Hand-over after Tuesday's visit to the plant-inspection company

They send people up and down stairs in process plants all day, and want to know whether a machine on two legs could follow. The first step is a bipedal walking leg prototype: legs, and a body that carries its own supply and computer. It has no arms and no payload. Their research workshop will build, service and alter it. They want one machine this year, and no series is planned.

What it has to do:
- Balance and walk by itself indoors, in the dry: on level floor, on slopes up to 10 degrees, and on their training stair (190 mm rise, 300 mm tread).
- Weigh no more than 170 kg ready to walk.
- Pass a doorway 800 mm wide and 2,000 mm high, standing upright.
- Walk for ten minutes on a charge. The on-board supply must be 120 V DC, to suit their charger.

What happens around it:
- It always walks under an overhead safety tether, which also lifts it. If it falls 50 mm into the tether, count on 8,200 N upward at the lifting point.
- A helper steadies it by hand from the front, with up to 400 N upward.
- People will poke at any air opening. It must stand a push of 50 N at its top edge.
- Someone standing at any corner must be able to stop it. After a stop it should first set both feet down, and only then lose power. With the power off it may sink into the tether, but it must not drop.

Money: they have 200,000 euros for bought parts, material and outside work. Their own hours are not counted. They are open on how it is made and by whom.

## Design

**What one leg has to bear**

In every step one leg carries the whole machine, so I size the joints at the full 170 kg. With thigh and shank of 420 and 400 mm, and the hip 789 mm above the lower ankle, stepping up 190 mm puts the knee 0.28 m ahead of the line from hip to ankle. Some 16 kg lie below that knee, so it needs (170 − 16) × 9.81 × 0.28 = 423 N m. With the hips 210 mm apart, the standing hip bears 170 × 9.81 × 0.105 = 175 N m sideways. Standing on the toe pads, 119 mm ahead of the ankle, asks 198 N m of the ankle. On the outer pads, 101 mm out, it is 168 N m.

**Six axes a leg, crossing at hip and ankle**

An ankle with pitch alone would save two drives, but the sole would tip onto its edge whenever the hip rolls. Each leg therefore gets yaw, roll and pitch at the hip, pitch at the knee, and pitch and roll at the ankle.

The hip axes could be stacked one below another, which makes simpler brackets. I let all three meet in one point, and both ankle axes in another, 140 mm above the floor. The computer can then solve the leg as a plain triangle. A milled cross in 7075 aluminium sits at each crossing, between the arms of a fork.

**Two joint sizes for twelve joints**

Planetary gearboxes are cheaper, but 0.1 degree of play at the hip is already 1.4 mm at the ankle. I use strain-wave cup sets, which have next to none and are short.

The budget rules out twelve tailored joints. Size 32 serves hip roll, hip pitch and knee; size 25 serves hip yaw and both ankle axes. The turned pieces around them repeat.

| Axis | Motor | Reducer | Rated / peak |
|---|---|---|---|
| Hip yaw | 200 W | 100:1 | 45 / 135 N m |
| Hip roll, hip pitch | 300 W | 160:1 | 114 / 300 N m |
| Knee | 500 W | 1.5 × 100:1 | 178 / 430 N m |
| Ankle pitch | 250 W | 1.5 × 120:1 | 87 / 217 N m |
| Ankle roll | 200 W | 160:1 | 76 / 229 N m |

The knee's 430 N m covers the step up at the mass limit only at rest, with 7 N m left to rise with.

A crossed-roller bearing locates each joint. Except at the yaw, a thin ball bearing supports the fork's other arm. At the knee, eight M8 screws at 18 kN on a 40 mm circle hold 8 × 18,000 × 0.15 × 0.02 = 432 N m by friction. That leaves nothing over, so two 5 mm dowels share the torque.

**Keeping the motors inside the outline**

A knee motor on the joint's axis would end about 350 mm from the machine's centre, outside everything else, and would take the first knock. I lay it across the thigh instead, and drive the joint by a toothed belt from 20 to 30 teeth. At peak the belt pulls 3.8 N m / 15.9 mm = 240 N, against a working pull of 420 N. Ankle pitch is driven the same way from the upper shank. Slots in the motor plates tension both belts.

The hip-pitch and ankle-roll motors sit in their crosses, with their tails standing out. The hip-roll motor goes behind its yoke, where there is room.

**Hollow links from a foundry**

A thigh fills about 175 × 205 × 555 mm. Milled from solid it would start as a 54 kg block, and a cutter cannot reach all of its hollow. Two bolted halves would put a seam between bearing seats that must share an axis. I cast thighs and shanks in A356, in sand, with walls of 5 mm and up, cores and 1.5 degrees of draft. Sand needs patterns but no die, which suits one machine and this budget. The castings are heat-treated to T6 before the seats are bored.

**A foot that feels the floor without hammering the sensor**

The foot is 274 mm long, for the 300 mm tread. A six-axis force sensor sits between ankle and foot. Bolted hard to the frame, it would take every footfall as a blow. Its cup hangs instead on four pairs of rubber bushes, each squeezed by 3 mm.

The worst case is the full weight on the outer toe pad. With the bushes 48 mm from the centre each way, that puts 1,668 / 4 × (1 + (101 + 119) / 48) = 2,330 N on one corner. Two bushes of 400 N/mm give 2.9 mm there, just inside the 3 mm of squeeze. Rubber 4% softer would lose contact even standing, so the bushes must be measured first, and shorter sleeves turned if they are soft. A hard footfall may slacken one for a moment.

**From the tether down to the hips**

An M20 eye screws into a 60 × 30 mm beam of 6061 between two rack walls. At 8,200 N the section through the thread sees 8,200 × 272 / 4 / 6,000 = 93 MPa. The pillar screws lie 33 mm out from the walls, whose feet would bend up over that length, so 12 mm clamps hold them close to the bend. The eye stands 20 mm behind the middle of the pillars, which gives each rear clamp 8,200 / 2 × 120 / 200 = 2,460 N.

Walls of 3 mm under clamps 44 mm wide would see 205 MPa at the bend, and 5052 yields at 160. The walls are therefore 5 mm thick, which still clears the yaw motors by 3 mm, and the clamps 64 mm wide. With the pull 8.5 mm from the clamp's edge, that makes 2,460 × 8.5 × 6 / (64 × 5²) = 78 MPa: a factor of two, under nearly five times the machine's weight. It costs about 2 kg, high up.

Eight M5 screws go through the clamps into four pillars on the pelvis. With the levering of the clamps, each rear one takes 2,460 / 2 × 55.5 / 20 = 3,400 N.

**Supply, stopping and wires**

A battery on the back would pull the balance rearward. Two 60 V, 5 Ah nickel-cadmium packs lie in slim boxes along the sides, under the deck, and make 120 V in series. Four boards of three bridges drive the motors.

A tube rail surrounds the body, with a stop button at each corner. A stop tells the computer at once, and cuts the motor power 1.5 s later. Friction brakes would add twelve parts and their mass. I load each unpowered motor with a resistor instead, so the machine sinks slowly into the tether.

Each leg's knee and ankle leads run in one hose to a keyed plug on the thigh. Those for the ankle pass the knee in a loop long enough for the straight leg.

**Making one of each**

Yokes, crosses, feet and pelvis are milled, and joint rings are turned. Boxes, rack and hoods are cut and folded sheet. The large body shells could be laminated by hand, but vacuum-formed ABS takes a simple tool and few hours. The vent grilles behind them are folded channels. A 50 N push at the top puts 50 × 286 / (2 × 24) = 300 N on each foot screw, which an M4 bears tenfold, and 600 × 5.5 × 6 / (46 × 2²) = 108 MPa on the foot's bend, of 160.

**Building and opening it**

The pillars and yaw bearings go onto the pelvis first. Each leg is built on the bench and hung from below; its yaw reducer and motor go in from above. Frame tubes, battery boxes, deck, rack and electronics follow, then hoods and rail. The shells come last, and lift off with the rail in place. Belts change from outside once their pulley flanges are off. A hip-pitch motor is slower, because its reducer must come out first.

**Check against the brief**

- Mass, 170 kg: about 155 kg estimated; to be weighed.
- Doorway: met standing, 652 mm wide and 1,743 mm high with straight legs. The 74 mm left on each side must also take its sway as it walks, which is to be tested.
- Stair: going up, torque and range suffice on paper for standing still. At 155 kg the knee needs about 380 of 430 N m, and bends 86 of 110 degrees with the hip over the step. The ankle then stands at 44 of its 45 degrees toe up, which leaves the gait almost no room unless the ankle is given more. The rear heel must lift for this: from the hip to a flat foot's ankle it would be √(300² + 789²) = 844 mm, and the leg is 820 long. Going down with the hip over a flat rear foot, that ankle would need 47 degrees, so the heel must lift first. The knee would bear 400 N m there, and at 170 kg 443, past its peak. What the movement adds must be worked out before release; past 430 N m the knee needs a stronger reducer and motor. Walking is to be tested both ways.
- Slope: the ankle's 45 degrees toe up and 20 down cover it, as the stance takes 21 ± 10 toe up; balance is to be tested.
- Ten minutes: to be tested. 5 Ah allows an average of 30 A.
- 120 V: met, as 2 × 60 V; whether their charger suits nickel-cadmium is to be asked.
- Tether, 8,200 N: to be tested with a pull before the first walk. The beam (93 of 240 MPa), the clamp screws (3,400 of some 8,000 N) and the bent feet of the rack walls hold by calculation, the feet with a factor of two.
- Handle, 400 N: the tube holds at about 35 MPa, of some 100 beside its welds. Whether its clamps slip on the rail is to be tested. The inclinometer sits on the left side of the gyro box. On its front it would leave only about 18 mm behind the tube, which is tight for fingers, and a lurch could jam them. Without it there the gap is 18 + 42 = 60 mm.
- Air openings, 50 N: met by calculation at the front grilles; the 3 × 2 mm bars between the rear fan slots are too thin. A middle one sees 50 × 72 / 8 / 2 = 225 MPa and the top one 159, where 5052 yields at 160. They must be made wider, and then tested.
- Stopping: a button at each corner, met. Setting the feet down within 1.5 s, and the slow sinking, are to be tested.
- Indoor use: met; the joints' main bearings are sealed and the legs otherwise open.
- 200,000 euros: not costed; prices must be in before anything is ordered. Two joint sizes, sand castings, folded sheet and formed shells serve it.

Weak spots that stay open:
- The hip's ranges do not all hold at once. With the thigh far forward it meets the yoke's neck before full roll, so the computer must limit the leg.
- The feet pass only 16 mm apart. How far they may sway or turn in is still to be worked out.
- The hip-roll motor works above its rating while one leg stands, at 175 against 114 N m, so its heat needs watching. Its heating over ten minutes must be calculated before release, and may call for a larger motor.

design.py (build123d, millimetres) builds the pieces and their assembly, and ends with product, the parts list, where each made piece names the folder of its shop programs. Part 1 of 5:

FILE: design.py
"""It looks toward -y; the left leg is at +x. Leg pieces are drawn for the left leg, x pointing outward."""

import math
from contextlib import contextmanager
from functools import cache, partial
from types import SimpleNamespace as Sizes

from build123d import *


ADD, CUT, KEEP = Mode.ADD, Mode.SUBTRACT, Mode.INTERSECT
X, Y, Z = Vector(1, 0, 0), Vector(0, 1, 0), Vector(0, 0, 1)


def sin(degrees):
    return math.sin(math.radians(degrees))


def cos(degrees):
    return math.cos(math.radians(degrees))


def tan(degrees):
    return math.tan(math.radians(degrees))


# ---------------------------------------------------------------- skeleton
HIP_X, THIGH, SHANK, ANKLE_Z = 105, 420, 400, 140
THIGH_LEAN, SHANK_LEAN = 8.5, 21
KNEE_Y, KNEE_Z = -THIGH * sin(THIGH_LEAN), ANKLE_Z + SHANK * cos(SHANK_LEAN)
HIP_Z, ANKLE_Y = KNEE_Z + THIGH * cos(THIGH_LEAN), KNEE_Y + SHANK * sin(SHANK_LEAN)

# ---------------------------------------------------------------- fits and screws
SLIP, PRESS, GAP, LEAD_IN = 0.04, 0.07, 1.5, 0.5
PITCH = {2.5: 0.45, 3: 0.5, 4: 0.7, 5: 0.8, 6: 1, 8: 1.25, 20: 2.5}
CLEAR = {2.5: 2.9, 3: 3.4, 4: 4.5, 5: 5.5, 6: 6.6, 8: 9}  # ISO 273
HEAD = {2.5: 4.5, 3: 5.5, 4: 7, 5: 8.5, 6: 10, 8: 13}  # ISO 4762
BUTTON = {3: 5.7, 4: 7.6, 5: 9.5, 6: 10.5}  # ISO 7380
COUNTERBORE = {3: 6.5, 4: 8, 5: 9.5, 6: 11, 8: 15}
CLINCH = {4: (5.4, 7.9), 5: (6.4, 8.7)}  # shank, body

# ---------------------------------------------------------------- reducers
# Each is a strain-wave cup set of the high-torque series: ring and ring screws as in the catalogue, cup length and boss to order.
# Lengths run along the axis, outward from the face of the inner link.
BIG = Sizes(size=32, ring=110, ring_from=41, ring_to=59, rim=50, disc=118, screw=5, screws=12, circle=100, cup=82, cup_from=19, boss=54, bolt=8, bolt_circle=40,
            pilot=28, way=82, collar=70, bearing=(60, 90, 13), sleeve=84, shaft=12, neck=15, socket=20, nose=(12, 24, 6), tail=(12, 28, 8), key=(4, 12, 2.5), wall=8,
            dowel=5, dowel_circle=47, dowel_in=8, retainer=(44, 24), retainer_circle=36)
SMALL = Sizes(size=25, ring=85, ring_from=33, ring_to=48, rim=42, disc=96, screw=4, screws=12, circle=75, cup=61.5, cup_from=14, boss=44, bolt=6, bolt_circle=34,
              pilot=24, way=61, collar=56, bearing=(50, 66, 8), sleeve=63, shaft=10, neck=13, socket=16, nose=(10, 19, 5), tail=(10, 26, 8), key=(3, 10, 1.8), wall=7,
              dowel=4, dowel_circle=38, dowel_in=7, retainer=(38, 22), retainer_circle=32)
SHOULDER, SPIGOT, BOLTS, CUP_BOSS, END_WALL, UNDER_HEAD = 4, 3, 8, 5, 12, 2
END_SCREW, END_WASHER = 4, (15, 1.5)
SKIRT_GAP = 0.3  # under a cover's rim, so that its screws clamp the circular spline
# The hip disc's rim is screwed down too, so it is faced to stand HIP_NIP over the casting, from the measured height of the spline.
# Two pins carry that spline's 300 N m without any friction. Its seat centres it, so they are spring pins, which give where the holes are off.
HIP_NIP, SPLINE_PIN = 0.05, 28
SPRING_PIN_WALL, SPRING_PIN_SLOT = 1, 0.5  # ISO 8752, 5.4 across when free; drawn as it sits
# Spacers and clamp sleeves are faced to the measured width of their bearing, and NIP more, so that both its rings are clamped before the screws' own faces meet.
NIP, SPACER_GRIP, CLAMP_GAP = 0.02, 0.03, 0.3
# An input shaft is located both ways by its tail bearing, which a retainer nips in the cover against the wave generator's thrust of up to 270 N.
# The wave washer at the shaft's other end only preloads the bearings.
RETAINER_T, RETAINER_SCREW, RETAINER_SCREWS, RETAINER_THREAD = 1.5, 2.5, 4, 5.5
WAVE_GAP, WAVE_T, SOCKET_PLAY, DOWEL_LEAD = 1, 0.25, 0.1, 0.3
YAW_RISE, YAW_DOWEL = 10, 35  # the yaw cup stands on a flange of 7 over the large bearing, which the leg's 300 N m stress to 30 MPa
RATIO = {"hip yaw": 100, "hip roll": 160, "hip pitch": 160, "knee": 100, "ankle pitch": 120, "ankle roll": 160}
# Rated and peak N m, and degrees a second: the motor's watts at 3000 rpm through belt and reducer at 75%, up to three times that, and 4500 to 4800 rpm; none is over its reducer's rating.
# A straight leg held out level asks 140 of the hip pitch, which it gives for a short time only.
RATING = {"hip yaw": (45, 135, 270), "hip roll": (114, 300, 180), "hip pitch": (114, 300, 180), "knee": (178, 430, 190), "ankle pitch": (87, 217, 160), "ankle roll": (76, 229, 170)}

# The support in the other arm of each fork: bearing, how far its outer face is from the inner link, and its retaining ring. Bearing sizes
CAP = Sizes(bearing=(50, 65, 7), reach=17, collar=54, spigot=24, bore=16, screws=8, circle=38, ring=77, ring_screw=2.5, ring_circle=71)
KNEE_CAP = Sizes(bearing=(65, 85, 10), reach=13, collar=70, spigot=44, bore=36, screws=12, circle=53, ring=97, ring_screw=2.5, ring_circle=91)
HIP_SLEEVE = Sizes(bearing=(80, 100, 10), reach=22, collar=85, bore=72, seat=16, ring=124, ring_screw=3, ring_circle=113)
ANKLE_SLEEVE = Sizes(bearing=(65, 85, 10), reach=16, collar=70, bore=58, seat=14, ring=97, ring_screw=2.5, ring_circle=91)
RING_T, RING_SCREWS, STUB_SCREW, STUB_SINK = 3, 6, 4, 8
SEAT_N7 = 0.03  # a support bearing's interference where there is no room for a shoulder
PULLER_ROOM = 3  # behind a sleeve, for the jaws of an internal puller

# ---------------------------------------------------------------- motors and belts
# Ratings, lengths and flanges of the motors, and the pulleys' teeth
HIP_MOTOR = Sizes(watts=300, d=70, length=82, cap=56, cap_length=26, pilot=28, circle=58, screw=5, collar=9, shaft=17.5, fits=BIG, flange=0, grams=2000)
SMALL_MOTOR = Sizes(watts=200, d=56, length=92, cap=52, cap_length=32, pilot=24, circle=46, screw=4, collar=8, shaft=14.5, fits=SMALL, flange=0, grams=1350)
KNEE_MOTOR = Sizes(watts=500, d=70, length=114, cap=56, cap_length=26, pilot=40, circle=90, screw=5, collar=13, shaft=14, fits=SMALL, flange=80, grams=2950)
ANKLE_MOTOR = Sizes(watts=250, d=56, length=100, cap=50, cap_length=28, pilot=24, circle=46, screw=4, collar=13, shaft=14, fits=SMALL, flange=0, grams=1500)
MOTOR_SOCKET, MOTOR_SOCKET_DEEP, MOTOR_SOCKET_AT = 18, 6, 13  # sunk into each motor's cap, so that the motor passes its bore
BELT_PITCH, BELT_W, BELT_T, PITCH_LINE = 5, 10, 2, 0.57  # HTD 5M of the high-power grade; the knee's peak pulls 240 N
MOTOR_TEETH, JOINT_TEETH, GROOVE, GROOVE_DEPTH, TIP_R = 20, 30, 3.2, 2.2, 0.4
PULLEY_HUB, PULLEY_RIM, PULLEY_W, PULLEY_FLANGE = 3, 1.5, 12, 3
KNEE_BELT, KNEE_BELT_LEAN, ANKLE_BELT, ANKLE_BELT_LEAN = 670, 7.5, 725, 6.3


def centres(belt):
    """Distance between the pulleys for a belt of that length."""
    free = (belt - BELT_PITCH * (MOTOR_TEETH + JOINT_TEETH) / 2) / 2
    return free - (BELT_PITCH * (JOINT_TEETH - MOTOR_TEETH) / math.pi) ** 2 / (8 * free)


KNEE_MOTOR_AT = (-centres(KNEE_BELT) * sin(KNEE_BELT_LEAN), centres(KNEE_BELT) * cos(KNEE_BELT_LEAN) - THIGH)
ANKLE_MOTOR_AT = (-centres(ANKLE_BELT) * sin(ANKLE_BELT_LEAN), centres(ANKLE_BELT) * cos(ANKLE_BELT_LEAN) - SHANK)

# ---------------------------------------------------------------- hip and ankle
# The crosses, and the yokes' rear lugs and bridges
HIP_CROSS = Sizes(out=44, inner=52, half=50, high=43, corner=7)
ANKLE_CROSS = Sizes(out=42, inner=49, half=40, high=38, corner=6)
TONGUE_OUT, TONGUE_IN, TONGUE_R = 34, 40, 50
YOKE_TOP, YOKE_LUG, YOKE_LUG_TOP, YOKE_NECK, YOKE_BRIDGE, YOKE_TABLE = 130, 84, 55, 26, 100, 122
YOKE_LUG_TAPER, YOKE_LUG_CORNER = 9, 10  # the front lug narrows toward its shoulders, which the thigh's outer arm passes when the leg rolls out
FOOT_YOKE_LUG, FOOT_YOKE_W, FOOT_YOKE_BASE, FOOT_YOKE_T = 98, 62, 74, 10
LIMIT_AT, LIMIT_GAP = (26, -48), 0.7  # limit switches of the ankle roll
VANE_W, VANE_T, VANE_LOW, VANE_SCREWS = 20, 1.5, -57, [(-6, -17), (2, -17)]
HIP_DISC, HIP_DISC_TO, HIP_DISC_CIRCLE, HIP_STEP, HIP_STEP_TO = 150, 63, 134, 88, 73
HIP_JACK, HIP_JACKS, KNEE_JACK, KNEE_JACKS = 3, 4, 8, 6  # tapped holes, by which a disc is pushed off its liquid gasket
HIP_CAP, HIP_CAP_T, HIP_CAP_CIRCLE, HIP_CAP_SCREWS = 60, 11, 44, 8
YAW_RING, YAW_RING_T, YAW_RING_SINK, YAW_RING_CIRCLE, YAW_RING_SCREWS = 120, 8, 3, 104, 8

# ---------------------------------------------------------------- thigh and shank
# Rows: height above the upper joint, inner and outer face, front and back.
CAST_WALL, DRAFT, EDGE_R, BLEND = 5, 1.5, 11, 4
THIGH_ROWS = [(62, -79, 74, -30, 24), (45, -79, 75, -66, 48), (20, -79, 76, -91, 61), (-14, -79, 77, -109, 67), (-47, -78, 77, -119, 68), (-100, -73, 73, -128, 68), (-150, -63, 60, -126, 66),
              (-205, -55, 55, -117, 56), (-265, -52, 54, -108, 34), (-320, -51, 54, -100, 16), (-372, -51, 54, -91, 15), (-406, -51, 54, -78, 20), (-430, -51, 54, -64, 22), (-450, -51, 54, -42, 20), (-461, -51, 54, -20, 14)]
THIGH_ROOM = (-62, -385)  # the cored hollow
HIP_GAP, SILL_GAP, HIP_BOSS_IN, HIP_BOSS_X, HIP_RECESS = 61, 50, 144, 81, 126
HIP_SLOT = [(-140, -25, 8), (-117, -48, 8), (-100, -71, 20), (-66, -89, 40), (20, -92, 40), (100, -120, 10), (100, 100, 10), (-140, 100, 10)]
KNEE_GAP, KNEE_BOSS_IN = (-43, 45), 104
KNEE_SLOT = [(-105, 14, 8), (-54, 14, 5), (-40, 42, 20), (-14, 56, 20), (0, 56, 20), (85, 100, 8), (85, -85, 8), (-105, -85, 8)]
KNEE_PLATE_X, KNEE_PLATE_T, KNEE_PLATE_RIB, KNEE_RIB_AT, KNEE_RIB_LEAN = 88, 10, (11, 74, 8), (-96, -151), 6
KNEE_PAD = [(-112, -90, 10), (-98, -214, 10), (16, -204, 10), (44, -160, 12), (62, -142, 14), (62, -100, 14), (52, -76, 8), (-6, -86, 10)]
KNEE_PLATE = [(-108, -104, 3), (-98, -202, 3), (-88, -211, 3), (10, -201, 5), (18, -166, 6), (14, -97, 5), (-8, -84, 5), (-99, -93, 3)]
KNEE_PLATE_SCREWS, KNEE_PLATE_HOLE, KNEE_PLATE_HOLES = [(-91, -102), (-82, -201), (-10, -93), (3, -195)], 2.5, [(-20, -122), (-58, -138), (-43, -175)]
HOSE_AT, HOSE_HOLE, GLAND_LONG, GLAND_BEND = (45, -112), 22, 54, 22
HIP_SOCKET_HIGH, HIP_THREAD, HIP_THREAD_LONG = 22, 20, 10  # the connector at which a leg comes off its hose
HIP_SOCKET_FLANGE, HIP_SOCKET_EAR, HIP_SOCKET_T, HIP_SOCKET_PITCH = 34, 13, 4, 50
THIGH_WEB, THIGH_WEB_X, KNEE_TIE_AT = [(-105, -106, 4), (-81, -16, 4), (-50, -16, 4), (-50, -106, 4)], 83, (-58, -102)
THIGH_RIB = [(-58, -195, 4), (-36, -385, 4), (-2, -385, 4), (-6, -195, 4)]
THIGH_RIB_X = 66
THIGH_WINDOW = [(-84, -113, 10), (-84, -199, 10), (-14, -199, 10), (-14, -113, 10)]
THIGH_PORT_Z, SHANK_PORT_Z, PORT = -300, -205, (44, 56)  # cable ports in the back walls
BUSH_T, BUSH_GRIP, BUSH_HOLES = 8, 0.5, [(6, -15, 12), (13, 4, 11), (8, 15, -13)]  # each cable's diameter and place
THIGH_BUSH_Y, THIGH_BUSH_LEAN, SHANK_BUSH_Y = 20, 16, 21.5
RECESS, RECESS_Y, RECESS_Z, RECESS_R = (88, 226), -102, -261, 8

SHANK_ROWS = [(30, -38, 38, -30, 30), (12, -38, 38, -52, 38), (-5, -39, 39, -67, 41), (-30, -41, 41, -75, 35), (-62, -46, 46, -81, 25), (-110, -48, 48, -79, 22), (-175, -48, 48, -70, 24),
              (-237, -52, 54, -63, 24), (-297, -61, 65, -52, 30), (-350, -64, 69, -44, 40), (-400, -64, 70, -40, 40), (-420, -64, 70, -33, 33), (-434, -64, 70, -16, 16)]
SHANK_ROOM = (-40, -310)  # the cored hollow
KNEE_THREAD = 16  # two diameters of the cup's screws in the casting
TONGUE_WALL, TONGUE_DRIVEN_WALL, KNEE_SCALLOP, KNEE_HOLE, KNEE_HOLE_LEAN = 14, KNEE_THREAD + 2, (56, 62.5), (22, 26), 22
ANKLE_GAP, ANKLE_BOSS_IN, CORE_TIE_Y = 50.5, 94, -14
CLIP_AT, CLIP_BOSS, CLIP_BORE, CLIP_REACH, CLIP_T, CLIP_W = (84, -24, -338), 14, 22, 21, 1.5, 12  # holds the two cables to the foot
ANKLE_ARCH = [(ANKLE_GAP, -70, 3), (ANKLE_GAP, 60, 20), (31, 103, 10), (-31, 103, 10), (-ANKLE_GAP, 60, 20), (-ANKLE_GAP, -70, 3)]
ANKLE_PLATE_X, ANKLE_PLATE_T, ANKLE_PLATE, ANKLE_PLATE_SCREW, ANKLE_PLATE_RIB = 85, 8, 76, 29, (8, 44, 5)
SHANK_RIB = [(-28, -130, 3), (-10, -370, 3), (6, -370, 3), (-12, -130, 3)]
SHANK_RIB_X = 76
SHANK_WINDOW = [(-66, -72, 8), (-58, -146, 8), (6, -146, 8), (0, -72, 8)]
SHANK_MOUTH, SHANK_MOUTH_Z = (60, 76), -199
SHIN_W, SHIN_T, SHIN_LEAN, SHIN_AT, SHIN_SCREWS = 78, 2, 7, (-74, -125), (30, 25)
SHIN_LOW, SHIN_BEND, SHIN_TOP, SHIN_LIP = 48, 74, (-73, 1), (-60, 9.5)

# ---------------------------------------------------------------- thigh module
MODULE, MODULE_AT, MODULE_T = (64, 136), Pos(0, -5), 2
MODULE_POSTS, MODULE_EARS, MODULE_PORT, MODULE_PORT_Y = (24, 56), (37, 52), 18, 88
MODULE_LOW, MODULE_HIGH, MODULE_PAD, SOCKETS, SOCKET_PITCH, SOCKET_Z = 8, 30, 2, 5, 13, 25
BOARD_T, AMP_BOARD = 1.6, (58, 124)

# ---------------------------------------------------------------- foot
FOOT_IN, FOOT_OUT, FOOT_TOE, FOOT_HEEL, FOOT_R = -95, 134, -152, 122, 26
PAD_T, SOLE_T, SOLE_W, PAD = 8, 6, 66, (58, 62)
FOOT_Z, FOOT_FLOOR, FOOT_LEDGE, FOOT_LUG_TOP, FOOT_WALL_TOP, FOOT_WALL = PAD_T + SOLE_T, 19, 24, 37, 43, 4
FOOT_LUGS, FOOT_LUG_W, FOOT_LEDGE_W, FOOT_CORNER = (-41, 84), 20, 15, 20
TUB, TUB_CORNER, TUB_TOP, CUP_PLAY = 68, 12, 51, 2.5
POSTS, POST_D, POST_TOP = [(120, -104), (120, 96)], 18, 62
SENSOR_D, SENSOR_Z, SENSOR_TOP, SENSOR_CIRCLES = 80, 32, ANKLE_Z - FOOT_YOKE_BASE, (60, 50)  # force sensor
SENSOR_HEAD = 10  # under its screws' heads; they are reached through the sole
CUP_D, CUP_BORE, CUP_Z, CUP_FLANGE, CUP_FLANGE_T, CUP_NOTCH = 92, 83, 23, 63, 5, 20
CUP_ROOT = 5  # radius under the flange and in the cable notch, which bend at every step
# At each corner the cup is bolted through a web of the foot, between two rubber bushes of 400 N/mm that a sleeve squeezes by 3 each, so that the rubber is never pulled.
MOUNT_D, MOUNT_H, MOUNT_FREE, MOUNT_BORE, MOUNT_SPIGOT, MOUNT_PLAY = 30, 12, 15, 14, (20, 3), 2
MOUNT_AT, MOUNT_Z, MOUNT_WEB, MOUNT_SCREW, MOUNT_THREAD = 48, 44, 9, 8, 18
MOUNT_FLANGE_T, MOUNT_PIN, MOUNT_PINS = 4, 3, 22  # a pin spanner holds the sleeve while its screw is tightened
ELBOW_AT, ELBOW_BOSS, JUNCTION_AT, JUNCTION = (16, -94), 38, (100, -22), (44, 64, 20)
FENDER_Y, FENDER, FENDER_T, FENDER_Z, FENDER_SCREWS, FENDER_SCREW_Z = -22, (68, 76), 2, 16, (-22, 22), 29
SIDE_PLATE_HIGH, SIDE_PLATE_T, WALL_HOLE_Y = 42, 8, -72
TOE_PLUG, TOE_PLUG_AT, TOE_PLUG_TURN = (30, 14, 16), (60, -96), -20

# ---------------------------------------------------------------- frame and rail
YAW_Z = HIP_Z + YOKE_TOP
PELVIS_Z, PELVIS_TOP, PELVIS_X, PELVIS_Y, PELVIS_WAIST = YAW_Z + SHOULDER, YAW_Z + YAW_RISE + SMALL.rim, 196, 120, 64
TUBE, TUBE_WALL, FRAME_X, FRAME_Y, FRAME_Z = 25, 2, 155, 100, 1187
PILLAR_X, PILLAR_W, PILLAR_SOCKET, PILLAR_BOLTS, PILLAR_SINK = (136, 196), 40, 24, (150, 182), 14
DECK_Z, DECK_T, DECK_X, DECK_Y, DECK_NOSE = 1205, 4, 261, (-318, 336), (128, -338)
DECK_TOP = DECK_Z + DECK_T
RAIL_Z, RAIL_X, RAIL_Y, RAIL_BEND, COUPLER = 1214, 305, (-380, 362), 55, (33, 56)
BLOCK_W, BLOCK_D, BLOCK_LOW, BLOCK_CORNER, CAP_H, CAP_SCREWS = 40, 42, 44, 8, 19, (9, 16.5)
HANDLE_X, HANDLE_LEAN, HANDLE_DROP, HANDLE_BEND, HANDLE_FOOT = 113, 36, 138, 56, 24
GUARD_X, GUARD_Y, GUARD_Z, GUARD_BEND = 124, -148, 1066, 56
STOP_BASE_T, STOP_PLATE, STOP_PLATE_T, STOP_BOX, STOP_Z = 4, (100, 59), 3, (48, 95, 28), 40
STOP_PLATE_AT = {"Front": (27, 28), "Rear": (-15, -14)}
STOP_BASES = {"Front": [(-18, -18), (58, -18), (58, 20), (130, 20), (130, 34), (22, 34), (10, 14), (-18, 14)], "Rear": [(-18, -20), (130, -20), (130, 18), (-18, 18)]}
STOP_SCREWS, STOP_BASE_SCREWS = [(23, 53), (90, 14)], (-12, 12)
STOP_SPARE_HOLES, STOP_EARS, STOP_GLAND, STOP_LEAD = [(6, 53), (23, 14)], (36, 10), (10, 7, 16), 4
FRONT_TIES, SIDE_TIES, TUBE_TIES, TIE_TAIL = (65, -42, -65), (-234, 215), (-328, -292), 9

# ---------------------------------------------------------------- boxes under the deck
SIDE_BOX_X, SIDE_BOX_Y, SIDE_BOX_Z, BOX_T, BOX_R, BOX_LIP = (230, 306), (-292, 341), (1043, 1169), 2, 5, 18
BOX_SEAM_Y, BOX_TAIL_R = 227, 2  # behind the seam a side box goes on as a tail with squarer corners
BOX_PORT, BOX_PORT_Y, GYRO_PORT_Z = 22, 215, 1150
SADDLE_X, SADDLE_T, SADDLE_EARS, SADDLE_EAR_T = 270, 16, 25, 8
BATTERY, BATTERY_FOOT, BATTERY_SCREWS = (64, 600, 110), (36, 7), (-250, 0, 250)  # three rows of D cells lying across
GYRO_BOX_X, GYRO_BOX_Y, GYRO_BOX_Z = 69, (-389, -252), (1044, 1182)
GYRO, GYRO_SCREWS, GYRO_HANGERS = (96, 96, 96), 38, (48, (-322, -272))
GYRO_BEAM_W, GYRO_BEAM_LUG, GYRO_BEAM_TONGUE, GYRO_BEAM_SCREW_X = 24, 40, (120, 60), 135
TILT_UNIT, TILT_Z, TILT_SCREWS = (86, 78, 42), 1110, (47, 36)
TILT_LID_SCREWS = (33, 30)

# ---------------------------------------------------------------- covers
# The covers' faces are crowned: each is part of a ball, given by its summit, the way that it looks and its radius.
SHELL_T, SHELL_R, SHELL_X, SHELL_Z = 2.5, 76, 145, 1210
SHELL_FACES = [((283, 45, 1469), X, 2600), ((0, -345, 1345), -Y, 1550), ((0, 350, 1515), Y, 2400), ((0, 180, 1673), Z, 2000)]
VENT_X, VENT_TOP, VENT_R, TRIM_W, TRIM_T, TRIM_LIP, SHELL_NOTCH = 183, 1495, 36, 10, 2, 8, (166, 1238)
COVER_T, COVER_X, COVER_R, COVER_TOP_R, COVER_DRAFT, COVER_LEAN, COVER_BACK, COVER_Z = 2.5, 141, 18, 32, 1.5, 25, (-298, 1212), 1212
COVER_FACES = [((0, -362, 1460), -Y, 2500), ((0, -120, 1668), Z, 1600)]
COVER_NOTCH, COVER_NOTCH_Y = (44, 48), -320
LUG_Z, LUG_W, LUG_HIGH, LUG_T, SHELL_LUGS, COVER_LUGS = 1222, 36, 26, 8, (-135, -5, 140), (-85, 85)
SHELL_LUG_LONG, COVER_LUG_LONG, LUG_END, GLUE_LINE = 60, 30, 10, 0.1
STAY_T, STAY_W, STAY_REACH, STAY_DROP, STAY_END, SHELL_STAYS, COVER_STAYS = 2, 24, 22, 36, 10, (-45, 245), (-60, 60)
NOTCH_GUARD, NOTCH_GUARD_T, NOTCH_GUARD_HIGH = [(262.5, 162), (255.5, 316, 68), (146, 323)], 3, 41
NOTCH_GUARD_SCREWS, NOTCH_GUARD_PORT = [(250, 182), (166, 310)], (219, 314, 1226)
SEAL_W, SEAL_T = 16, 3
GRILLE_X, GRILLE_Y, GRILLE_T, GRILLE_CHEEK, GRILLE_FOOT, GRILLE_SCREW_AT = (145, 199), -314, 2, 34, 20, (13, 10)
GRILLE_SLOT, GRILLE_SLOTS, GRILLE_PITCH = (34, 4), 30, 9
HOOD_X, HOOD_T, HOOD_Y, HOOD_Z, HOOD_SIDE, HOOD_LEAN = 143, 2, (-84, 104, 340), 1690, 92, 4

# ---------------------------------------------------------------- rack and electrics
RACK_X, RACK_T, RACK_Y, RACK_TOP, RACK_FLANGE = HOOD_X - HOOD_T, 5, (-68, 270), 1641, 53
RACK_TOE, RACK_CLAMP_T, RACK_CLAMP_W = (1240, 1340), 12, 64  # a wall's foot reaches forward, and is clamped to both pillars of its side
EYE, EYE_Y, BEAM_W, BEAM_T, BEAM_PITCH, EYE_OPENING = 20, 20, 60, 30, 20, (84, 56)  # a fall of 50 into the tether gives 8200 N, 93 MPa in the beam and 78 at the bends of the walls
DRIVE_BOARD, DRIVE_HOLES, DRIVE_AT, DRIVE_STANDOFF = (320, 150), (152, 68), [(100, 1350), (100, 1515)], 8
CHANNEL, HALF_BRIDGE, MOTOR_PLUG_AT, SUPPLY_AT, SIGNAL_AT = 96, 35, (43, -26), (43, -52), (-88, 64)
# Each half bridge has a pad of its own, between two screws that draw the board down onto bosses of the bar, and so squeeze the pad by a quarter, with some 70 N.
HEAT_BAR, HEAT_BAR_V, HEAT_BAR_T, HEAT_BAR_SCREWS, HEAT_BOSS, HEAT_PAD, HEAT_PAD_FREE = (300, 18), -10, 6.5, (-143, -48, 48, 143), 6.5, (26, 18), 2
# The shells' lugs come down outboard of x = 200. Where they pass, every lead lies inboard of that: the motors' along the boards, a rear stop button's in clips.
LEAD_X, LEAD_OUT, LEAD_LANE, PLUG_X = 170, 191, 17, 168
LEAD_CLIP_X, LEAD_CLIP_REACH, LEAD_CLIP_T, LEAD_CLIP_W = 174, 9, 1, 10
WALL_CLIPS, DECK_CLIP = (200, 0), -165
PORT_D, HOSE_PORT, SIDE_PORT, MIDDLE_PORT, RACK_PORTS, RACK_PORT_Z = 36, (215, 50), (205, -190), (0, -215), (0, 100, 215), 1245
COMPUTER, COMPUTER_AT, COMPUTER_SCREWS = (280, 270), (100, 1440), (60, 85)
COMPUTER_PAD = 6
FAN, FAN_T, FAN_HOLES, FAN_AT = 80, 25, 71.5, [(-50, 1500), (50, 1500)]
PANEL_THREAD, PANEL_AT = 16, {"Pendant socket": (60, 1620), "Data socket": (0, 1620), "Reset button": (-60, 1620)}


# ================================================================ sketching and feature helpers
def at(point=(0, 0, 0), axis=Z, across=None):
    """A place with its z along axis."""
    axis = Vector(axis).normalized()
    across = Vector(across) if across is not None else Y if abs(axis.X) > 0.9 else X
    return Plane(point, x_dir=across - axis * across.dot(axis), z_dir=axis).location


def circle_of(diameter, count, z=0.0, start=None):
    """Places on a bolt circle, straddling its x axis."""
    start = 180 / count if start is None else start
    return [Pos(diameter / 2 * cos(start + 360 * k / count), diameter / 2 * sin(start + 360 * k / count), z) for k in range(count)]


def corners_of(x, y, z=0.0):
    """Places at the four corners of a rectangle of these half sizes."""
    return [Pos(i * x, j * y, z) for i in (1, -1) for j in (1, -1)]


def oblong(width, height, r=0, centre=(0, 0), turn=0):
    """Corners of a rectangle, for outline()."""
    return [(centre[0] + (i * width * cos(turn) - j * height * sin(turn)) / 2, centre[1] + (i * width * sin(turn) + j * height * cos(turn)) / 2, r) for i, j in ((1, -1), (1, 1), (-1, 1), (-1, -1))]


def rim_of(corners, plane=Plane.XY):
    """A closed wire through corners (u, v) or (u, v, radius)."""
    points, turns = [Vector(*c[:2]) for c in corners], []
    for k, (p, c) in enumerate(zip(points, corners)):
        r, a, b = (*c, 0)[2], (points[k - 1] - p).normalized(), (points[(k + 1) % len(points)] - p).normalized()
        half = a.get_angle(b) / 2
        turns.append([p + a * (r / tan(half)), p + (a + b).normalized() * (r / sin(half) - r), p + b * (r / tan(half))] if r else [p])
    turns, edges = [[plane.from_local_coords(p) for p in t] for t in turns], []
    for t, following in zip(turns, turns[1:] + turns[:1]):
        edges += [Edge.make_three_point_arc(*t)] if len(t) == 3 else []
        edges += [Edge.make_line(t[-1], following[0])] if (t[-1] - following[0]).length > 1e-6 else []
    return Wire(edges)


def outline(corners, plane=Plane.XY):
    """A sketch on plane with these corners."""
    area = sum(a[0] * b[1] - a[1] * b[0] for a, b in zip(corners, [*corners[1:], corners[0]]))
    return Face(rim_of(corners if area > 0 else corners[::-1], plane))


def slot(place, length, width, turn=0):
    """A sketch of a round-ended slot."""
    return outline(oblong(length, width, width / 2, turn=turn), Plane(place))


def grown(corners, by):
    """The outline moved outward."""
    sense = math.copysign(1, sum(a[0] * b[1] - a[1] * b[0] for a, b in zip(corners, [*corners[1:], corners[0]])))
    points, moved = [Vector(*c[:2]) for c in corners], []
    for k, (p, c) in enumerate(zip(points, corners)):
        a, b = (p - points[k - 1]).normalized(), (points[(k + 1) % len(points)] - p).normalized()
        q, r = p + (a + b).cross(Z) * (sense * by / (1 + a.dot(b))), (*c, 0)[2]
        moved.append((q.X, q.Y, r and r + by * math.copysign(1, sense * a.cross(b).Z)))
    return moved


def strip(path, t, r, plane=Plane.XY):
    """The section of a folded sheet: path is its middle line, r the inner bend radius (or a corner's third number)."""
    points, sides = [Vector(*p[:2]) for p in path], ([], [])
    for k, p in enumerate(points):
        a, b = (p - points[k - 1] if k else points[1] - p).normalized(), (points[k + 1] - p if k + 1 < len(points) else p - points[k - 1]).normalized()
        bend = (*path[k], r)[2]
        for side, hand in zip(sides, (1, -1)):
            q = p + (a + b).cross(Z) * (hand * t / 2 / (1 + a.dot(b)))
            side.append((q.X, q.Y, (bend + t * (hand * a.cross(b).Z > 0)) * (0 < k < len(points) - 1)))
    return outline(sides[0] + sides[1][::-1], plane)


class Turned(BasePartObject):
    """A revolve about z of the corners (diameter, z) or (diameter, z, chamfer)."""

    def __init__(self, *corners, mode=ADD):
        points, profile = [Vector(c[0] / 2, c[1]) for c in corners], []
        for k, (p, c) in enumerate(zip(points, corners)):
            profile += [p + (q - p).normalized() * c[2] for q in (points[k - 1], points[(k + 1) % len(points)])] if len(c) > 2 else [p]
        super().__init__(Solid.revolve(outline([(p.X, p.Y) for p in profile], Plane.XZ), 360, Axis.Z), mode=mode)


class Round(Turned):
    """A cylinder or tube from z0 to z1."""

    def __init__(self, d, z0, z1, bore=0, mode=ADD):
        super().__init__((bore, z0), (d, z0), (d, z1), (bore, z1), mode=mode)


class Tapped(Turned):
    """A tapped hole going down from z = 0, with the tap drill's run-out and point unless it goes through."""

    def __init__(self, size, depth, through=False):
        core, deep = size - PITCH[size], depth + 3 * PITCH[size]
        super().__init__((0, 0), (size, 0), (size, -depth), *([(0, -depth)] if through else [(core, -depth), (core, -deep), (0, -deep - core / 2 / tan(70))]), mode=CUT)


class Drilled(Turned):
    """A clearance hole for a screw, going down from z = 0, counterbored by sink or countersunk."""

    def __init__(self, size, depth, sink=0, countersunk=False):
        d, cone = CLEAR[size], 2.24 * size
        mouth = [(cone, 0), (d, (d - cone) / 2)] if countersunk else [(COUNTERBORE[size], 0), (COUNTERBORE[size], -sink), (d, -sink)] if sink else [(d, 0)]
        super().__init__((0, 0), *mouth, (d, -depth), (0, -depth), mode=CUT)


class Reamed(Turned):
    """A dowel's hole going down from z = 0, with a lead-in; unless it goes through, the drill goes deeper than the reamer."""

    def __init__(self, d, depth, through=False):
        core, deep = d - 0.2, depth + 1
        super().__init__((0, 0), (d + 2 * DOWEL_LEAD, 0), (d, -DOWEL_LEAD), (d, -depth), *([(0, -depth)] if through else [(core, -depth), (core, -deep), (0, -deep - core / 2 / tan(70))]), mode=CUT)


class Seat(Turned):
    """A bore going down from z = 0 in steps (diameter, depth), each with a lead-in."""

    def __init__(self, *steps):
        corners, top = [(0, 0)], 0
        for d, depth in steps:
            corners, top = corners + [(d + 2 * LEAD_IN, -top), (d, -top - LEAD_IN), (d, -depth)], depth
        super().__init__(*corners, (0, -top), mode=CUT)


def reducer_seat(g, place):
    """In the outer link: the seats of bearing and circular spline, and the spline's tapped holes."""
    with Locations(place * Pos(Z=g.rim)):
        Seat((g.ring, g.rim - g.ring_from), (g.bearing[1], g.rim - SHOULDER), (g.way, g.rim - GAP))
    with Locations(*[place * p for p in circle_of(g.circle, g.screws, g.ring_from)]):
        Tapped(g.screw, 2.4 * g.screw)


def support_seat(s, place, depth):
    """In the outer link's other arm: the support bearing's bore, and the tapped holes of its ring."""
    with Locations(place * Pos(Z=s.reach)):
        Seat(*([(s.bearing[1], s.bearing[2]), (s.bearing[1] - SHOULDER, depth)] if s is CAP else [(s.bearing[1] - SEAT_N7, depth)]))
    with Locations(*[place * p for p in circle_of(s.ring_circle, RING_SCREWS, s.reach)]):
        Tapped(s.ring_screw, 6)


def dowel_places(g, z=0.0):
    """Two dowels clock trunnion and cup to the inner link, and share the torque with the screws."""
    return circle_of(g.dowel_circle, 2, z, 0)


def spline_dowels(z):
    """Two spring pins clock the hip pitch's circular spline to the thigh."""
    return circle_of(BIG.circle, 2, z)


def trunnion_face(g, place, depth, through=False, pilot=SPIGOT + 1):
    """In the inner link: the pilot, the dowel holes and the tapped holes for a trunnion."""
    with Locations(place):
        Seat((g.pilot, pilot))
    with Locations(*[place * p for p in circle_of(g.bolt_circle, BOLTS)]):
        Tapped(g.bolt, depth, through)
    with Locations(*[place * p for p in dowel_places(g)]):
        Reamed(g.dowel, g.dowel_in)


def stub_face(s, place, depth, through=False):
    with Locations(place):
        Seat((s.spigot, SPIGOT + 1))
    with Locations(*[place * p for p in circle_of(s.circle, s.screws)]):
        Tapped(STUB_SCREW, depth, through)


def evened(rows, step=20):
    """Rows at even steps, on curves that pass through the given ones and never overshoot them."""
    runs = [math.hypot(b[0] - a[0], max(abs(v - u) for u, v in zip(a[1:], b[1:]))) for a, b in zip(rows, rows[1:])]
    rates = [[(v - u) / h for u, v in zip(a, b)] for a, b, h in zip(rows, rows[1:], runs)]
    slopes = [rates[0], *([2 * p * q / (p + q) if p * q > 0 else 0 for p, q in zip(a, b)] for a, b in zip(rates, rates[1:])), rates[-1]]
    count, even = round(sum(runs) / step), []
    for i in range(count + 1):
        s, k = i * sum(runs) / count, 0
        while k < len(runs) - 1 and s > runs[k]:
            s, k = s - runs[k], k + 1
        t, h = s / runs[k], runs[k]
        even.append([(1 + 2 * t) * (1 - t) ** 2 * a + t * (1 - t) ** 2 * h * p + t * t * (3 - 2 * t) * b + t * t * (t - 1) * h * q for a, b, p, q in zip(rows[k], rows[k + 1], slopes[k], slopes[k + 1])])
    return even


def link_sections(rows, wall=0, front=0, span=(100, -500)):
    """Sections of a cast link, drafted both ways from the parting at x = 0; with wall, those of the room inside."""
    faces = []
    for z, x0, x1, y0, y1 in evened(rows):
        x0, x1, y0, y1, r, lean = x0 + wall, x1 - wall, y0 + wall + front, y1 - wall, EDGE_R - wall, tan(DRAFT)
        if span[0] >= z >= span[1]:
            faces.append(outline([(0, y0), (x1, y0 + x1 * lean, r), (x1, y1 - x1 * lean, r), (0, y1), (x0, y1 + x0 * lean, r), (x0, y0 - x0 * lean, r)], Plane.XY.offset(z)))
    return faces


def drafted(corners, x0, x1, more=0, mode=ADD):
    """A pad along x that has this outline at x1 and widens toward x0; more is machining stock on its face."""
    way = math.copysign(1, x1 - x0)
    loft([outline(grown(corners, abs(x1 - x0) * tan(DRAFT)), Plane.YZ.offset(x0)), outline(grown(corners, -more * tan(DRAFT)), Plane.YZ.offset(x1 + way * more))], ruled=True, mode=mode)


def slab(corners, x0, x1, mode=ADD):
    """A block from x0 to x1 that has this outline at the parting and is drafted both ways."""
    loft([outline(grown(corners, -abs(x) * tan(DRAFT)), Plane.YZ.offset(x)) for x in (x0, 0, x1)], ruled=True, mode=mode)


def boss(d, x0, x1, z=0, y=0, more=0, edge=0, mode=ADD):
    """A drafted round pad along x, d across at x1."""
    high = abs(x1 - x0)
    with Locations(at((x1, y, z), X * (x1 - x0))):
        Turned((0, -high), (d + 2 * high * tan(DRAFT), -high), (d - 2 * more * tan(DRAFT), more, *[edge] * bool(edge)), (0, more), mode=mode)


def rib(place, width, length, high):
    """A milled rib along y, with its ends bevelled."""
    extrude(outline([(-length / 2, 0), (length / 2, 0), (length / 2 - high, high), (high - length / 2, high)], Plane(place * Plane.YZ.location)), width / 2, both=True)


def mirrored(part):
    with BuildPart() as other:
        add(part)
        mirror(about=Plane.YZ, mode=Mode.REPLACE)
    return other.part


# ================================================================ thigh and shank: hollow sand castings
HIP_OUT, HIP_IN = at((HIP_CROSS.out, 0, 0), X), at((-HIP_CROSS.inner, 0, 0), -X)
KNEE_OUT, KNEE_IN = at((TONGUE_OUT, 0, 0), X), at((-TONGUE_IN, 0, 0), -X)
ANKLE_OUT, ANKLE_IN = at((ANKLE_CROSS.out, 0, 0), X), at((-ANKLE_CROSS.inner, 0, 0), -X)
RECESS_FLOOR = at((0, RECESS_Y, RECESS_Z), (0, -cos(THIGH_LEAN), -sin(THIGH_LEAN)))
SHIN_FLOOR = at((0, *SHIN_AT), (0, -cos(SHIN_LEAN), -sin(SHIN_LEAN)))
STOCK, PRINT = 2, 22


def cored_reducer_seat(g, x, z):
    """The core that leaves stock in a reducer's seats, with its print."""
    with Locations(at((x, 0, z), X)):
        way, bore, ring, top = g.way - 2 * STOCK, g.bearing[1] - 2 * STOCK, g.ring - 2 * STOCK, g.rim + PRINT
        Turned((0, -3), (way, -3), (way, SHOULDER + STOCK), (bore, SHOULDER + STOCK), (bore, g.ring_from + STOCK), (ring, g.ring_from + STOCK), (ring - 2, top), (0, top))


@cache
def thigh_outside(stock=0):
    with BuildPart() as body:
        loft(link_sections(THIGH_ROWS))
        drafted(KNEE_PAD, 40, KNEE_PLATE_X, stock)
        fillet(body.edges(Select.NEW), BLEND)
        boss(HIP_DISC, HIP_GAP - 6, HIP_CROSS.out + BIG.rim, more=stock)
        fillet(body.edges(Select.NEW), BLEND)
        boss(BIG.disc, KNEE_GAP[1] - 6, TONGUE_OUT + BIG.rim, -THIGH, more=stock)
        fillet(body.edges(Select.NEW), BLEND)
        drafted(THIGH_RIB, 45, THIGH_RIB_X)
        fillet(body.edges(Select.NEW), BLEND)
        drafted(THIGH_WEB, 60, THIGH_WEB_X)
        boss(HIP_BOSS_IN, 6 - HIP_GAP, -HIP_BOSS_X, edge=3)
        boss(KNEE_BOSS_IN, KNEE_GAP[0] + 6, -TONGUE_IN - KNEE_CAP.reach, -THIGH, more=stock)
        boss(BIG.bearing[1] + 10, HIP_GAP + 2, HIP_CROSS.out + GAP)
        boss(BIG.bearing[1] + 10, KNEE_GAP[1] + 2, TONGUE_OUT + GAP, -THIGH)
    return body.part


@cache
def thigh_core():
    with BuildPart() as hip_slot:
        slab(HIP_SLOT, -HIP_GAP, HIP_GAP)
        extrude(outline([(SILL_GAP, -145), (HIP_GAP + 1, -20), (HIP_GAP + 1, 150), (-HIP_GAP - 1, 150), (-HIP_GAP - 1, -20), (-SILL_GAP, -145)]), 200, both=True, mode=KEEP)
        boss(BIG.bearing[1] + 10, HIP_GAP + 2, HIP_CROSS.out + GAP, mode=CUT)
    with BuildPart() as knee_slot:
        slab([(y, z - THIGH, r) for y, z, r in KNEE_SLOT], *KNEE_GAP)
        boss(BIG.bearing[1] + 10, KNEE_GAP[1] + 2, TONGUE_OUT + GAP, -THIGH, mode=CUT)
    with BuildPart() as core:
        loft(link_sections(THIGH_ROWS, CAST_WALL, 6, THIGH_ROOM))
        slab(grown(HIP_SLOT, CAST_WALL + 2), -100, 100, mode=CUT)
        slab([(y, z - THIGH, r) for y, z, r in grown(KNEE_SLOT, CAST_WALL + 2)], -100, 100, mode=CUT)
        add([hip_slot.part, knee_slot.part])
        drafted(oblong(KNEE_MOTOR.flange + 4, KNEE_MOTOR.flange + 6, 12, KNEE_MOTOR_AT, KNEE_BELT_LEAN), 30, KNEE_PLATE_X + PRINT)
        drafted(THIGH_WINDOW, -30, -HIP_BOSS_X - PRINT)
        slab(oblong(70, PORT[1], 10, (25, THIGH_PORT_Z)), -PORT[0] / 2, PORT[0] / 2)
        extrude(outline(oblong(*RECESS, RECESS_R), Plane(RECESS_FLOOR)), 15 + PRINT)
        cored_reducer_seat(BIG, HIP_CROSS.out, 0)
        cored_reducer_seat(BIG, TONGUE_OUT, -THIGH)
        boss(HIP_SLEEVE.bearing[1] - 3 * STOCK, 6 - HIP_GAP, -HIP_BOSS_X - PRINT)
        boss(KNEE_CAP.bearing[1] - 3 * STOCK, KNEE_GAP[0] + 6, KNEE_GAP[0] - 10 - PRINT, -THIGH)
    return core.part


def hip_socket_place():
    return at((KNEE_PLATE_X, *HOSE_AT), X, (0, cos(KNEE_BELT_LEAN), sin(KNEE_BELT_LEAN)))


def hip_socket_screws(z=0):
    return circle_of(HIP_SOCKET_PITCH, 2, z)


@cache
def make_left_thigh():
    knee = Pos(Z=-THIGH)
    with BuildPart() as thigh:
        add(thigh_outside())
        add(thigh_core(), mode=CUT)
        reducer_seat(BIG, HIP_OUT)
        reducer_seat(BIG, knee * KNEE_OUT)
        with Locations(*[HIP_OUT * p for p in circle_of(HIP_DISC_CIRCLE, BIG.screws, BIG.rim, 0)]):
            Tapped(5, 14)
        with Locations(*[HIP_OUT * p for p in spline_dowels(BIG.ring_from)]):
            Reamed(BIG.dowel, BIG.dowel_in)
        with Locations(HIP_IN):
            Round(HIP_RECESS, HIP_SLEEVE.reach, 40, mode=CUT)
        support_seat(HIP_SLEEVE, HIP_IN, 20)
        support_seat(KNEE_CAP, knee * KNEE_IN, 14)
        with Locations(*[at((KNEE_PLATE_X, *p), X) for p in KNEE_PLATE_SCREWS]):
            Tapped(5, 12)
        with Locations(hip_socket_place()):
            Seat((HOSE_HOLE, 32))
        with Locations(*[hip_socket_place() * p for p in hip_socket_screws()]):
            Tapped(5, 14)
        with Locations(*[RECESS_FLOOR * MODULE_AT * p for p in corners_of(*MODULE_EARS)]):
            Tapped(3, 12, through=True)
        with Locations(*[RECESS_FLOOR * MODULE_AT * Pos(Y=y) for y in (MODULE_PORT_Y, -MODULE_PORT_Y)]):
            Round(MODULE_PORT, -14, 0, mode=CUT)
    return thigh.part


@cache
def make_right_thigh():
    return mirrored(make_left_thigh())


@cache
def shank_outside(stock=0):
    with BuildPart() as body:
        loft(link_sections(SHANK_ROWS))
        drafted(oblong(ANKLE_PLATE, ANKLE_PLATE, 6, ANKLE_MOTOR_AT, ANKLE_BELT_LEAN), 30, ANKLE_PLATE_X, stock)
        fillet(body.edges(Select.NEW), BLEND)
        boss(SMALL.disc, ANKLE_GAP - 6, ANKLE_CROSS.out + SMALL.rim, -SHANK, more=stock)
        fillet(body.edges(Select.NEW), BLEND)
        drafted(SHANK_RIB, 40, SHANK_RIB_X)
        fillet(body.edges(Select.NEW), BLEND)
        boss(CLIP_BOSS, 60, CLIP_AT[0], CLIP_AT[2], CLIP_AT[1], more=stock)
        with Locations(KNEE_OUT):  # the thigh's two arms swing in these scallops
            Turned((0, -2), (2 * KNEE_SCALLOP[1], -2), (2 * KNEE_SCALLOP[1] + 4, 70), (0, 70), mode=CUT)
        with Locations(KNEE_IN):
            Turned((0, -3), (2 * KNEE_SCALLOP[0], -3), (2 * KNEE_SCALLOP[0] + 4, 70), (0, 70), mode=CUT)
        boss(2 * TONGUE_R - 2, 0, TONGUE_OUT, more=stock)
        boss(2 * TONGUE_R - 2 - 2 * (TONGUE_IN - TONGUE_OUT) * tan(DRAFT), 0, -TONGUE_IN, more=stock)
        boss(SMALL.bearing[1] + 10, ANKLE_GAP + 2, ANKLE_CROSS.out + GAP, -SHANK)
        boss(ANKLE_BOSS_IN, 6 - ANKLE_GAP, -ANKLE_CROSS.inner - CAP.reach, -SHANK, more=stock)
    return body.part


@cache
def shank_core():
    with BuildPart() as arch:
        extrude(outline([(x, z - SHANK, r) for x, z, r in ANKLE_ARCH], Plane.XZ), 90, both=True)
        slab(oblong(150, 190, 10, (0, 30 - SHANK)), -60, 60, mode=KEEP)
        boss(SMALL.bearing[1] + 10, ANKLE_GAP + 2, ANKLE_CROSS.out + GAP, -SHANK, mode=CUT)
    with BuildPart() as core:
        loft(link_sections(SHANK_ROWS, CAST_WALL, 3, SHANK_ROOM))
        boss(2 * KNEE_SCALLOP[1] + 12, 80, TONGUE_OUT - 8, mode=CUT)
        boss(2 * KNEE_SCALLOP[0] + 12, -80, 9 - TONGUE_IN, mode=CUT)
        extrude(outline([(x, z - SHANK, r) for x, z, r in grown(ANKLE_ARCH, CAST_WALL + 1)], Plane.XZ), 90, both=True, mode=CUT)
        slab([(-38, 30, 28), (-56, -75, 8), (10, -75, 8), (38, 30, 28)], TONGUE_WALL - TONGUE_IN, TONGUE_OUT - TONGUE_DRIVEN_WALL)
        slab(oblong(56, KNEE_HOLE[1], 4, (-50 * cos(KNEE_HOLE_LEAN), 50 * sin(KNEE_HOLE_LEAN) + 6), -KNEE_HOLE_LEAN), 4 - KNEE_HOLE[0], 4)
        add(arch.part)
        slab(oblong(30, 44, 6, (CORE_TIE_Y, -294)), -12, 12)
        boss(ANKLE_MOTOR.d + 6, 20, ANKLE_PLATE_X + PRINT, ANKLE_MOTOR_AT[1], ANKLE_MOTOR_AT[0])
        drafted(SHANK_WINDOW, -20, -70)
        slab(oblong(50, SHANK_MOUTH[1], 5, (-70, SHANK_MOUTH_Z)), -SHANK_MOUTH[0] / 2, SHANK_MOUTH[0] / 2)
        slab(oblong(50, PORT[1], 10, (25, SHANK_PORT_Z)), -PORT[0] / 2, PORT[0] / 2)
        extrude(outline(oblong(110, 150), Plane(SHIN_FLOOR * Pos(Y=10))), PRINT)
        cored_reducer_seat(SMALL, ANKLE_CROSS.out, -SHANK)
        boss(CAP.bearing[1] - SHOULDER - 3 * STOCK, 6 - ANKLE_GAP, -ANKLE_CROSS.inner - CAP.reach - PRINT, -SHANK)
    return core.part


def ankle_plate_place():
    return at((ANKLE_PLATE_X, *ANKLE_MOTOR_AT), X, (0, cos(ANKLE_BELT_LEAN), sin(ANKLE_BELT_LEAN)))


@cache
def make_left_shank():
    ankle = Pos(Z=-SHANK)
    with BuildPart() as shank:
        add(shank_outside())
        add(shank_core(), mode=CUT)
        trunnion_face(BIG, KNEE_OUT, TONGUE_DRIVEN_WALL + 2, True, TONGUE_DRIVEN_WALL + 2)
        with Locations(KNEE_IN):
            Seat((KNEE_CAP.spigot, TONGUE_WALL + 2))
        with Locations(*[KNEE_IN * p for p in circle_of(KNEE_CAP.circle, KNEE_CAP.screws)]):
            Tapped(STUB_SCREW, 9)
        reducer_seat(SMALL, ankle * ANKLE_OUT)
        support_seat(CAP, ankle * ANKLE_IN, 20)
        with Locations(*[ankle_plate_place() * p for p in corners_of(ANKLE_PLATE_SCREW, ANKLE_PLATE_SCREW)]):
            Tapped(4, 10)
        with Locations(at(CLIP_AT, X)):
            Tapped(4, 8)
        with Locations(*[SHIN_FLOOR * p for p in corners_of(*SHIN_SCREWS)]):
            Tapped(3, 9, through=True)
    return shank.part


@cache
def make_right_shank():
    return mirrored(make_left_shank())

# ================================================================ joint pieces, turned about z in the lengths of their reducer
def trunnion(g, bearing, collar, top):
    """Carries the output bearing, and is clamped between the cup and the inner link."""
    bore, seat, pilot = g.socket + 1, top - g.nose[2] - WAVE_GAP, g.pilot - SLIP
    with BuildPart() as part:
        Turned((bore, -SPIGOT, 0.3), (pilot, -SPIGOT, LEAD_IN), (pilot, 0), (bearing[0], 0, LEAD_IN), (bearing[0], SHOULDER + bearing[2]), (collar, SHOULDER + bearing[2]), (collar, top, 0.3),
               (pilot, top), (pilot, top + SPIGOT, LEAD_IN), (g.nose[1], top + SPIGOT, LEAD_IN), (g.nose[1], seat), (bore, seat))
        with Locations(*circle_of(g.bolt_circle, BOLTS, top)):
            Drilled(g.bolt, top)
        with Locations(*[p * Rot(X=180) for p in dowel_places(g)]):
            Reamed(g.dowel, top, through=True)
    return part.part


@cache
def make_large_trunnion():
    return trunnion(BIG, BIG.bearing, BIG.collar, BIG.cup_from)


@cache
def make_small_trunnion():
    return trunnion(SMALL, SMALL.bearing, SMALL.collar, SMALL.cup_from)


@cache
def make_yaw_trunnion():
    return trunnion(SMALL, BIG.bearing, BIG.collar, SMALL.cup_from + YAW_RISE)


def ring(d, bore, z0, z1, edge=0.3):
    with BuildPart() as part:
        Turned((bore, z0, edge), (d, z0, edge), (d, z1, edge), (bore, z1, edge))
    return part.part


@cache
def make_large_spacer():
    return ring(BIG.collar, BIG.bearing[0] - SPACER_GRIP, 0, SHOULDER + NIP)


@cache
def make_small_spacer():
    return ring(SMALL.collar, SMALL.bearing[0] - SPACER_GRIP, 0, SHOULDER + NIP)


@cache
def make_large_clamp_sleeve():
    return ring(BIG.bearing[1] - 0.1, BIG.sleeve, SHOULDER + BIG.bearing[2] - NIP, BIG.ring_from)


@cache
def make_small_clamp_sleeve():
    return ring(SMALL.bearing[1] - 0.1, SMALL.sleeve, SHOULDER + SMALL.bearing[2] - NIP, SMALL.ring_from)


def cover_top(g):
    return g.ring_to + g.tail[2]


def skirt(g, d, gap=SKIRT_GAP):
    """The rim of a cover, which centres on the circular spline; liquid gasket on the spline's faces keeps the grease in."""
    return [(g.ring + SLIP, g.ring_to), (g.ring + SLIP, g.rim + gap, LEAD_IN), (d, g.rim + gap, LEAD_IN)]


def retainer_screws(g, under=0):
    """They go into a cover from its inner face."""
    return [p * Rot(X=180) for p in circle_of(g.retainer_circle, RETAINER_SCREWS, g.ring_to - under)]


def bearing_retainer(g):
    """Bears on the tail bearing's outer ring only."""
    with BuildPart() as part:
        Round(g.retainer[0], 0, RETAINER_T, g.retainer[1])
        with Locations(*circle_of(g.retainer_circle, RETAINER_SCREWS, RETAINER_T)):
            Drilled(RETAINER_SCREW, RETAINER_T)
    return part.part


@cache
def make_large_bearing_retainer():
    return bearing_retainer(BIG)


@cache
def make_small_bearing_retainer():
    return bearing_retainer(SMALL)


def reducer_cover(g):
    """Closes the reducer, and holds the input shaft's outer bearing, in a seat that is NIP shallower than the bearing is measured."""
    top, seat = cover_top(g), g.tail[1]
    with BuildPart() as part:
        Turned((seat, g.ring_to, LEAD_IN), *skirt(g, g.disc), (g.disc, g.ring_to + g.wall, 1), (g.circle - 18, g.ring_to + g.wall), (g.circle - 18, top + 1, LEAD_IN),
               (seat + 10, top + 1), (seat + 10, top + 2, 0.3), (seat - 4, top + 2), (seat - 4, top - NIP), (seat, top - NIP))
        with Locations(*circle_of(g.circle, g.screws, g.ring_to + g.wall)):
            Drilled(g.screw, g.wall, g.wall - UNDER_HEAD)
        with Locations(*retainer_screws(g)):
            Tapped(RETAINER_SCREW, RETAINER_THREAD)
    return part.part


@cache
def make_knee_disc():
    with BuildPart() as part:
        add(reducer_cover(BIG))
        with Locations(*circle_of(BIG.circle, KNEE_JACKS, BIG.ring_to + BIG.wall, 0)):
            Tapped(KNEE_JACK, BIG.wall, through=True)
    return part.part


@cache
def make_ankle_disc():
    return reducer_cover(SMALL)


@cache
def make_hip_disc():
    g = BIG
    with BuildPart() as part:
        Turned((g.tail[1], g.ring_to, LEAD_IN), *skirt(g, HIP_DISC, HIP_NIP), (HIP_DISC, HIP_DISC_TO, 1), (HIP_STEP, HIP_DISC_TO), (HIP_STEP, HIP_STEP_TO, 2), (g.tail[1], HIP_STEP_TO, LEAD_IN))
        with Locations(*circle_of(g.circle, g.screws, HIP_DISC_TO), *spline_dowels(HIP_DISC_TO), *circle_of(HIP_DISC_CIRCLE, g.screws, HIP_DISC_TO, 0)):
            Drilled(g.screw, HIP_DISC_TO - g.rim)
        with Locations(*circle_of(HIP_DISC_CIRCLE, HIP_JACKS, HIP_DISC_TO)):
            Tapped(HIP_JACK, HIP_DISC_TO - g.rim, through=True)
        with Locations(*circle_of(HIP_CAP_CIRCLE, HIP_CAP_SCREWS, HIP_STEP_TO)):
            Tapped(3, 7)
        with Locations(*retainer_screws(g)):
            Tapped(RETAINER_SCREW, RETAINER_THREAD)
    return part.part


@cache
def make_hip_bearing_cap():
    """Its nose is faced to nip the tail bearing's outer ring against the retainer."""
    top, nose, bore, tip = HIP_STEP_TO + HIP_CAP_T, BIG.tail[1] - SLIP, BIG.tail[1] - 6, cover_top(BIG) - NIP
    with BuildPart() as part:
        Turned((0, top - 6), (bore, top - 6), (bore, tip, 0.3), (nose, tip, LEAD_IN), (nose, HIP_STEP_TO), (HIP_CAP, HIP_STEP_TO, 0.3), (HIP_CAP, top, 1), (20, top), (20, top + 1.5, LEAD_IN), (0, top + 1.5))
        with Locations(*circle_of(HIP_CAP_CIRCLE, HIP_CAP_SCREWS, top)):
            Drilled(3, HIP_CAP_T, 4)
    return part.part


def motor_adapter(g, m):
    """Closes the reducer, and carries a motor on its axis."""
    top = g.ring_to + m.collar
    with BuildPart() as part:
        Turned((m.pilot, g.ring_to, 0.3), *skirt(g, g.disc), (g.disc, top, 1), (m.pilot, top, LEAD_IN))
        with Locations(*circle_of(g.circle, g.screws, top)):
            Drilled(g.screw, m.collar, m.collar - UNDER_HEAD)
        with Locations(*[p * Rot(X=180) for p in circle_of(m.circle, 4, g.ring_to)]):
            Drilled(m.screw, m.collar, m.screw + 0.5)
    return part.part


@cache
def make_roll_motor_adapter():
    return motor_adapter(BIG, HIP_MOTOR)


@cache
def make_yaw_motor_adapter():
    return motor_adapter(SMALL, SMALL_MOTOR)


def stub(s):
    """The journal of a support bearing, screwed to the inner link."""
    top, seat, pilot = s.reach + RING_T, s.reach - s.bearing[2], s.spigot - SLIP
    with BuildPart() as part:
        Turned((s.bore, -SPIGOT, 0.3), (pilot, -SPIGOT, LEAD_IN), (pilot, 0), (s.collar, 0, 0.3), (s.collar, seat), (s.bearing[0], seat), (s.bearing[0], top, LEAD_IN), (s.bore, top, 1))
        with Locations(*circle_of(s.circle, s.screws, top)):
            Drilled(STUB_SCREW, top, STUB_SINK)
    return part.part


@cache
def make_stub():
    return stub(CAP)


@cache
def make_knee_stub():
    return stub(KNEE_CAP)


def motor_sleeve(s):
    """A hollow journal round a motor, pressed into its cross; with the motor out, a puller hooks behind its end and draws it with its bearing."""
    top, seat, d = s.reach + RING_T, s.reach - s.bearing[2], s.bearing[0]
    with BuildPart() as part:
        Turned((s.bore, 0.5 - s.seat, 0.3), (d + PRESS, 0.5 - s.seat, 1), (d + PRESS, 0), (s.collar, 0), (s.collar, seat), (d, seat), (d, top, LEAD_IN), (s.bore, top, LEAD_IN))
    return part.part


@cache
def make_hip_sleeve():
    return motor_sleeve(HIP_SLEEVE)


@cache
def make_ankle_sleeve():
    return motor_sleeve(ANKLE_SLEEVE)


def retaining_ring(s):
    """Bears on the support bearing's outer ring only."""
    bore, relief = s.bearing[0] + 2, s.bearing[1] - 5
    with BuildPart() as part:
        Turned((bore, 0.5), (relief, 0.5), (relief, 0), (s.ring, 0), (s.ring, RING_T, 0.3), (bore, RING_T, 0.3))
        with Locations(*circle_of(s.ring_circle, RING_SCREWS, RING_T)):
            Drilled(s.ring_screw, RING_T)
    return part.part


@cache
def make_stub_ring():
    return retaining_ring(CAP)


@cache
def make_knee_ring():
    return retaining_ring(KNEE_CAP)


@cache
def make_hip_ring():
    return retaining_ring(HIP_SLEEVE)


@cache
def make_yaw_ring():
    """Its land presses the yaw bearing's outer ring; round the screws it stands clear of the pelvis."""
    land, low, clear = BIG.bearing[1] - 0.1, SHOULDER - YAW_RING_T, SHOULDER - CLAMP_GAP
    with BuildPart() as part:
        Turned((BIG.way, low, LEAD_IN), (YAW_RING, low, LEAD_IN), (YAW_RING, clear, LEAD_IN), (land, clear), (land, SHOULDER), (BIG.way, SHOULDER, LEAD_IN))
        with Locations(*[p * Rot(X=180) for p in circle_of(YAW_RING_CIRCLE, YAW_RING_SCREWS, low)]):
            Drilled(5, YAW_RING_T, YAW_RING_SINK)
    return part.part


def key_seat(g, z):
    """A DIN 6885 keyway in a shaft, toward +x."""
    w, length, depth = g.key
    extrude(slot(at((g.shaft / 2 - depth, 0, z), X, Z), length, w), 5, mode=CUT)


def wave_key_z(g):
    return (g.ring_from + g.ring_to) / 2
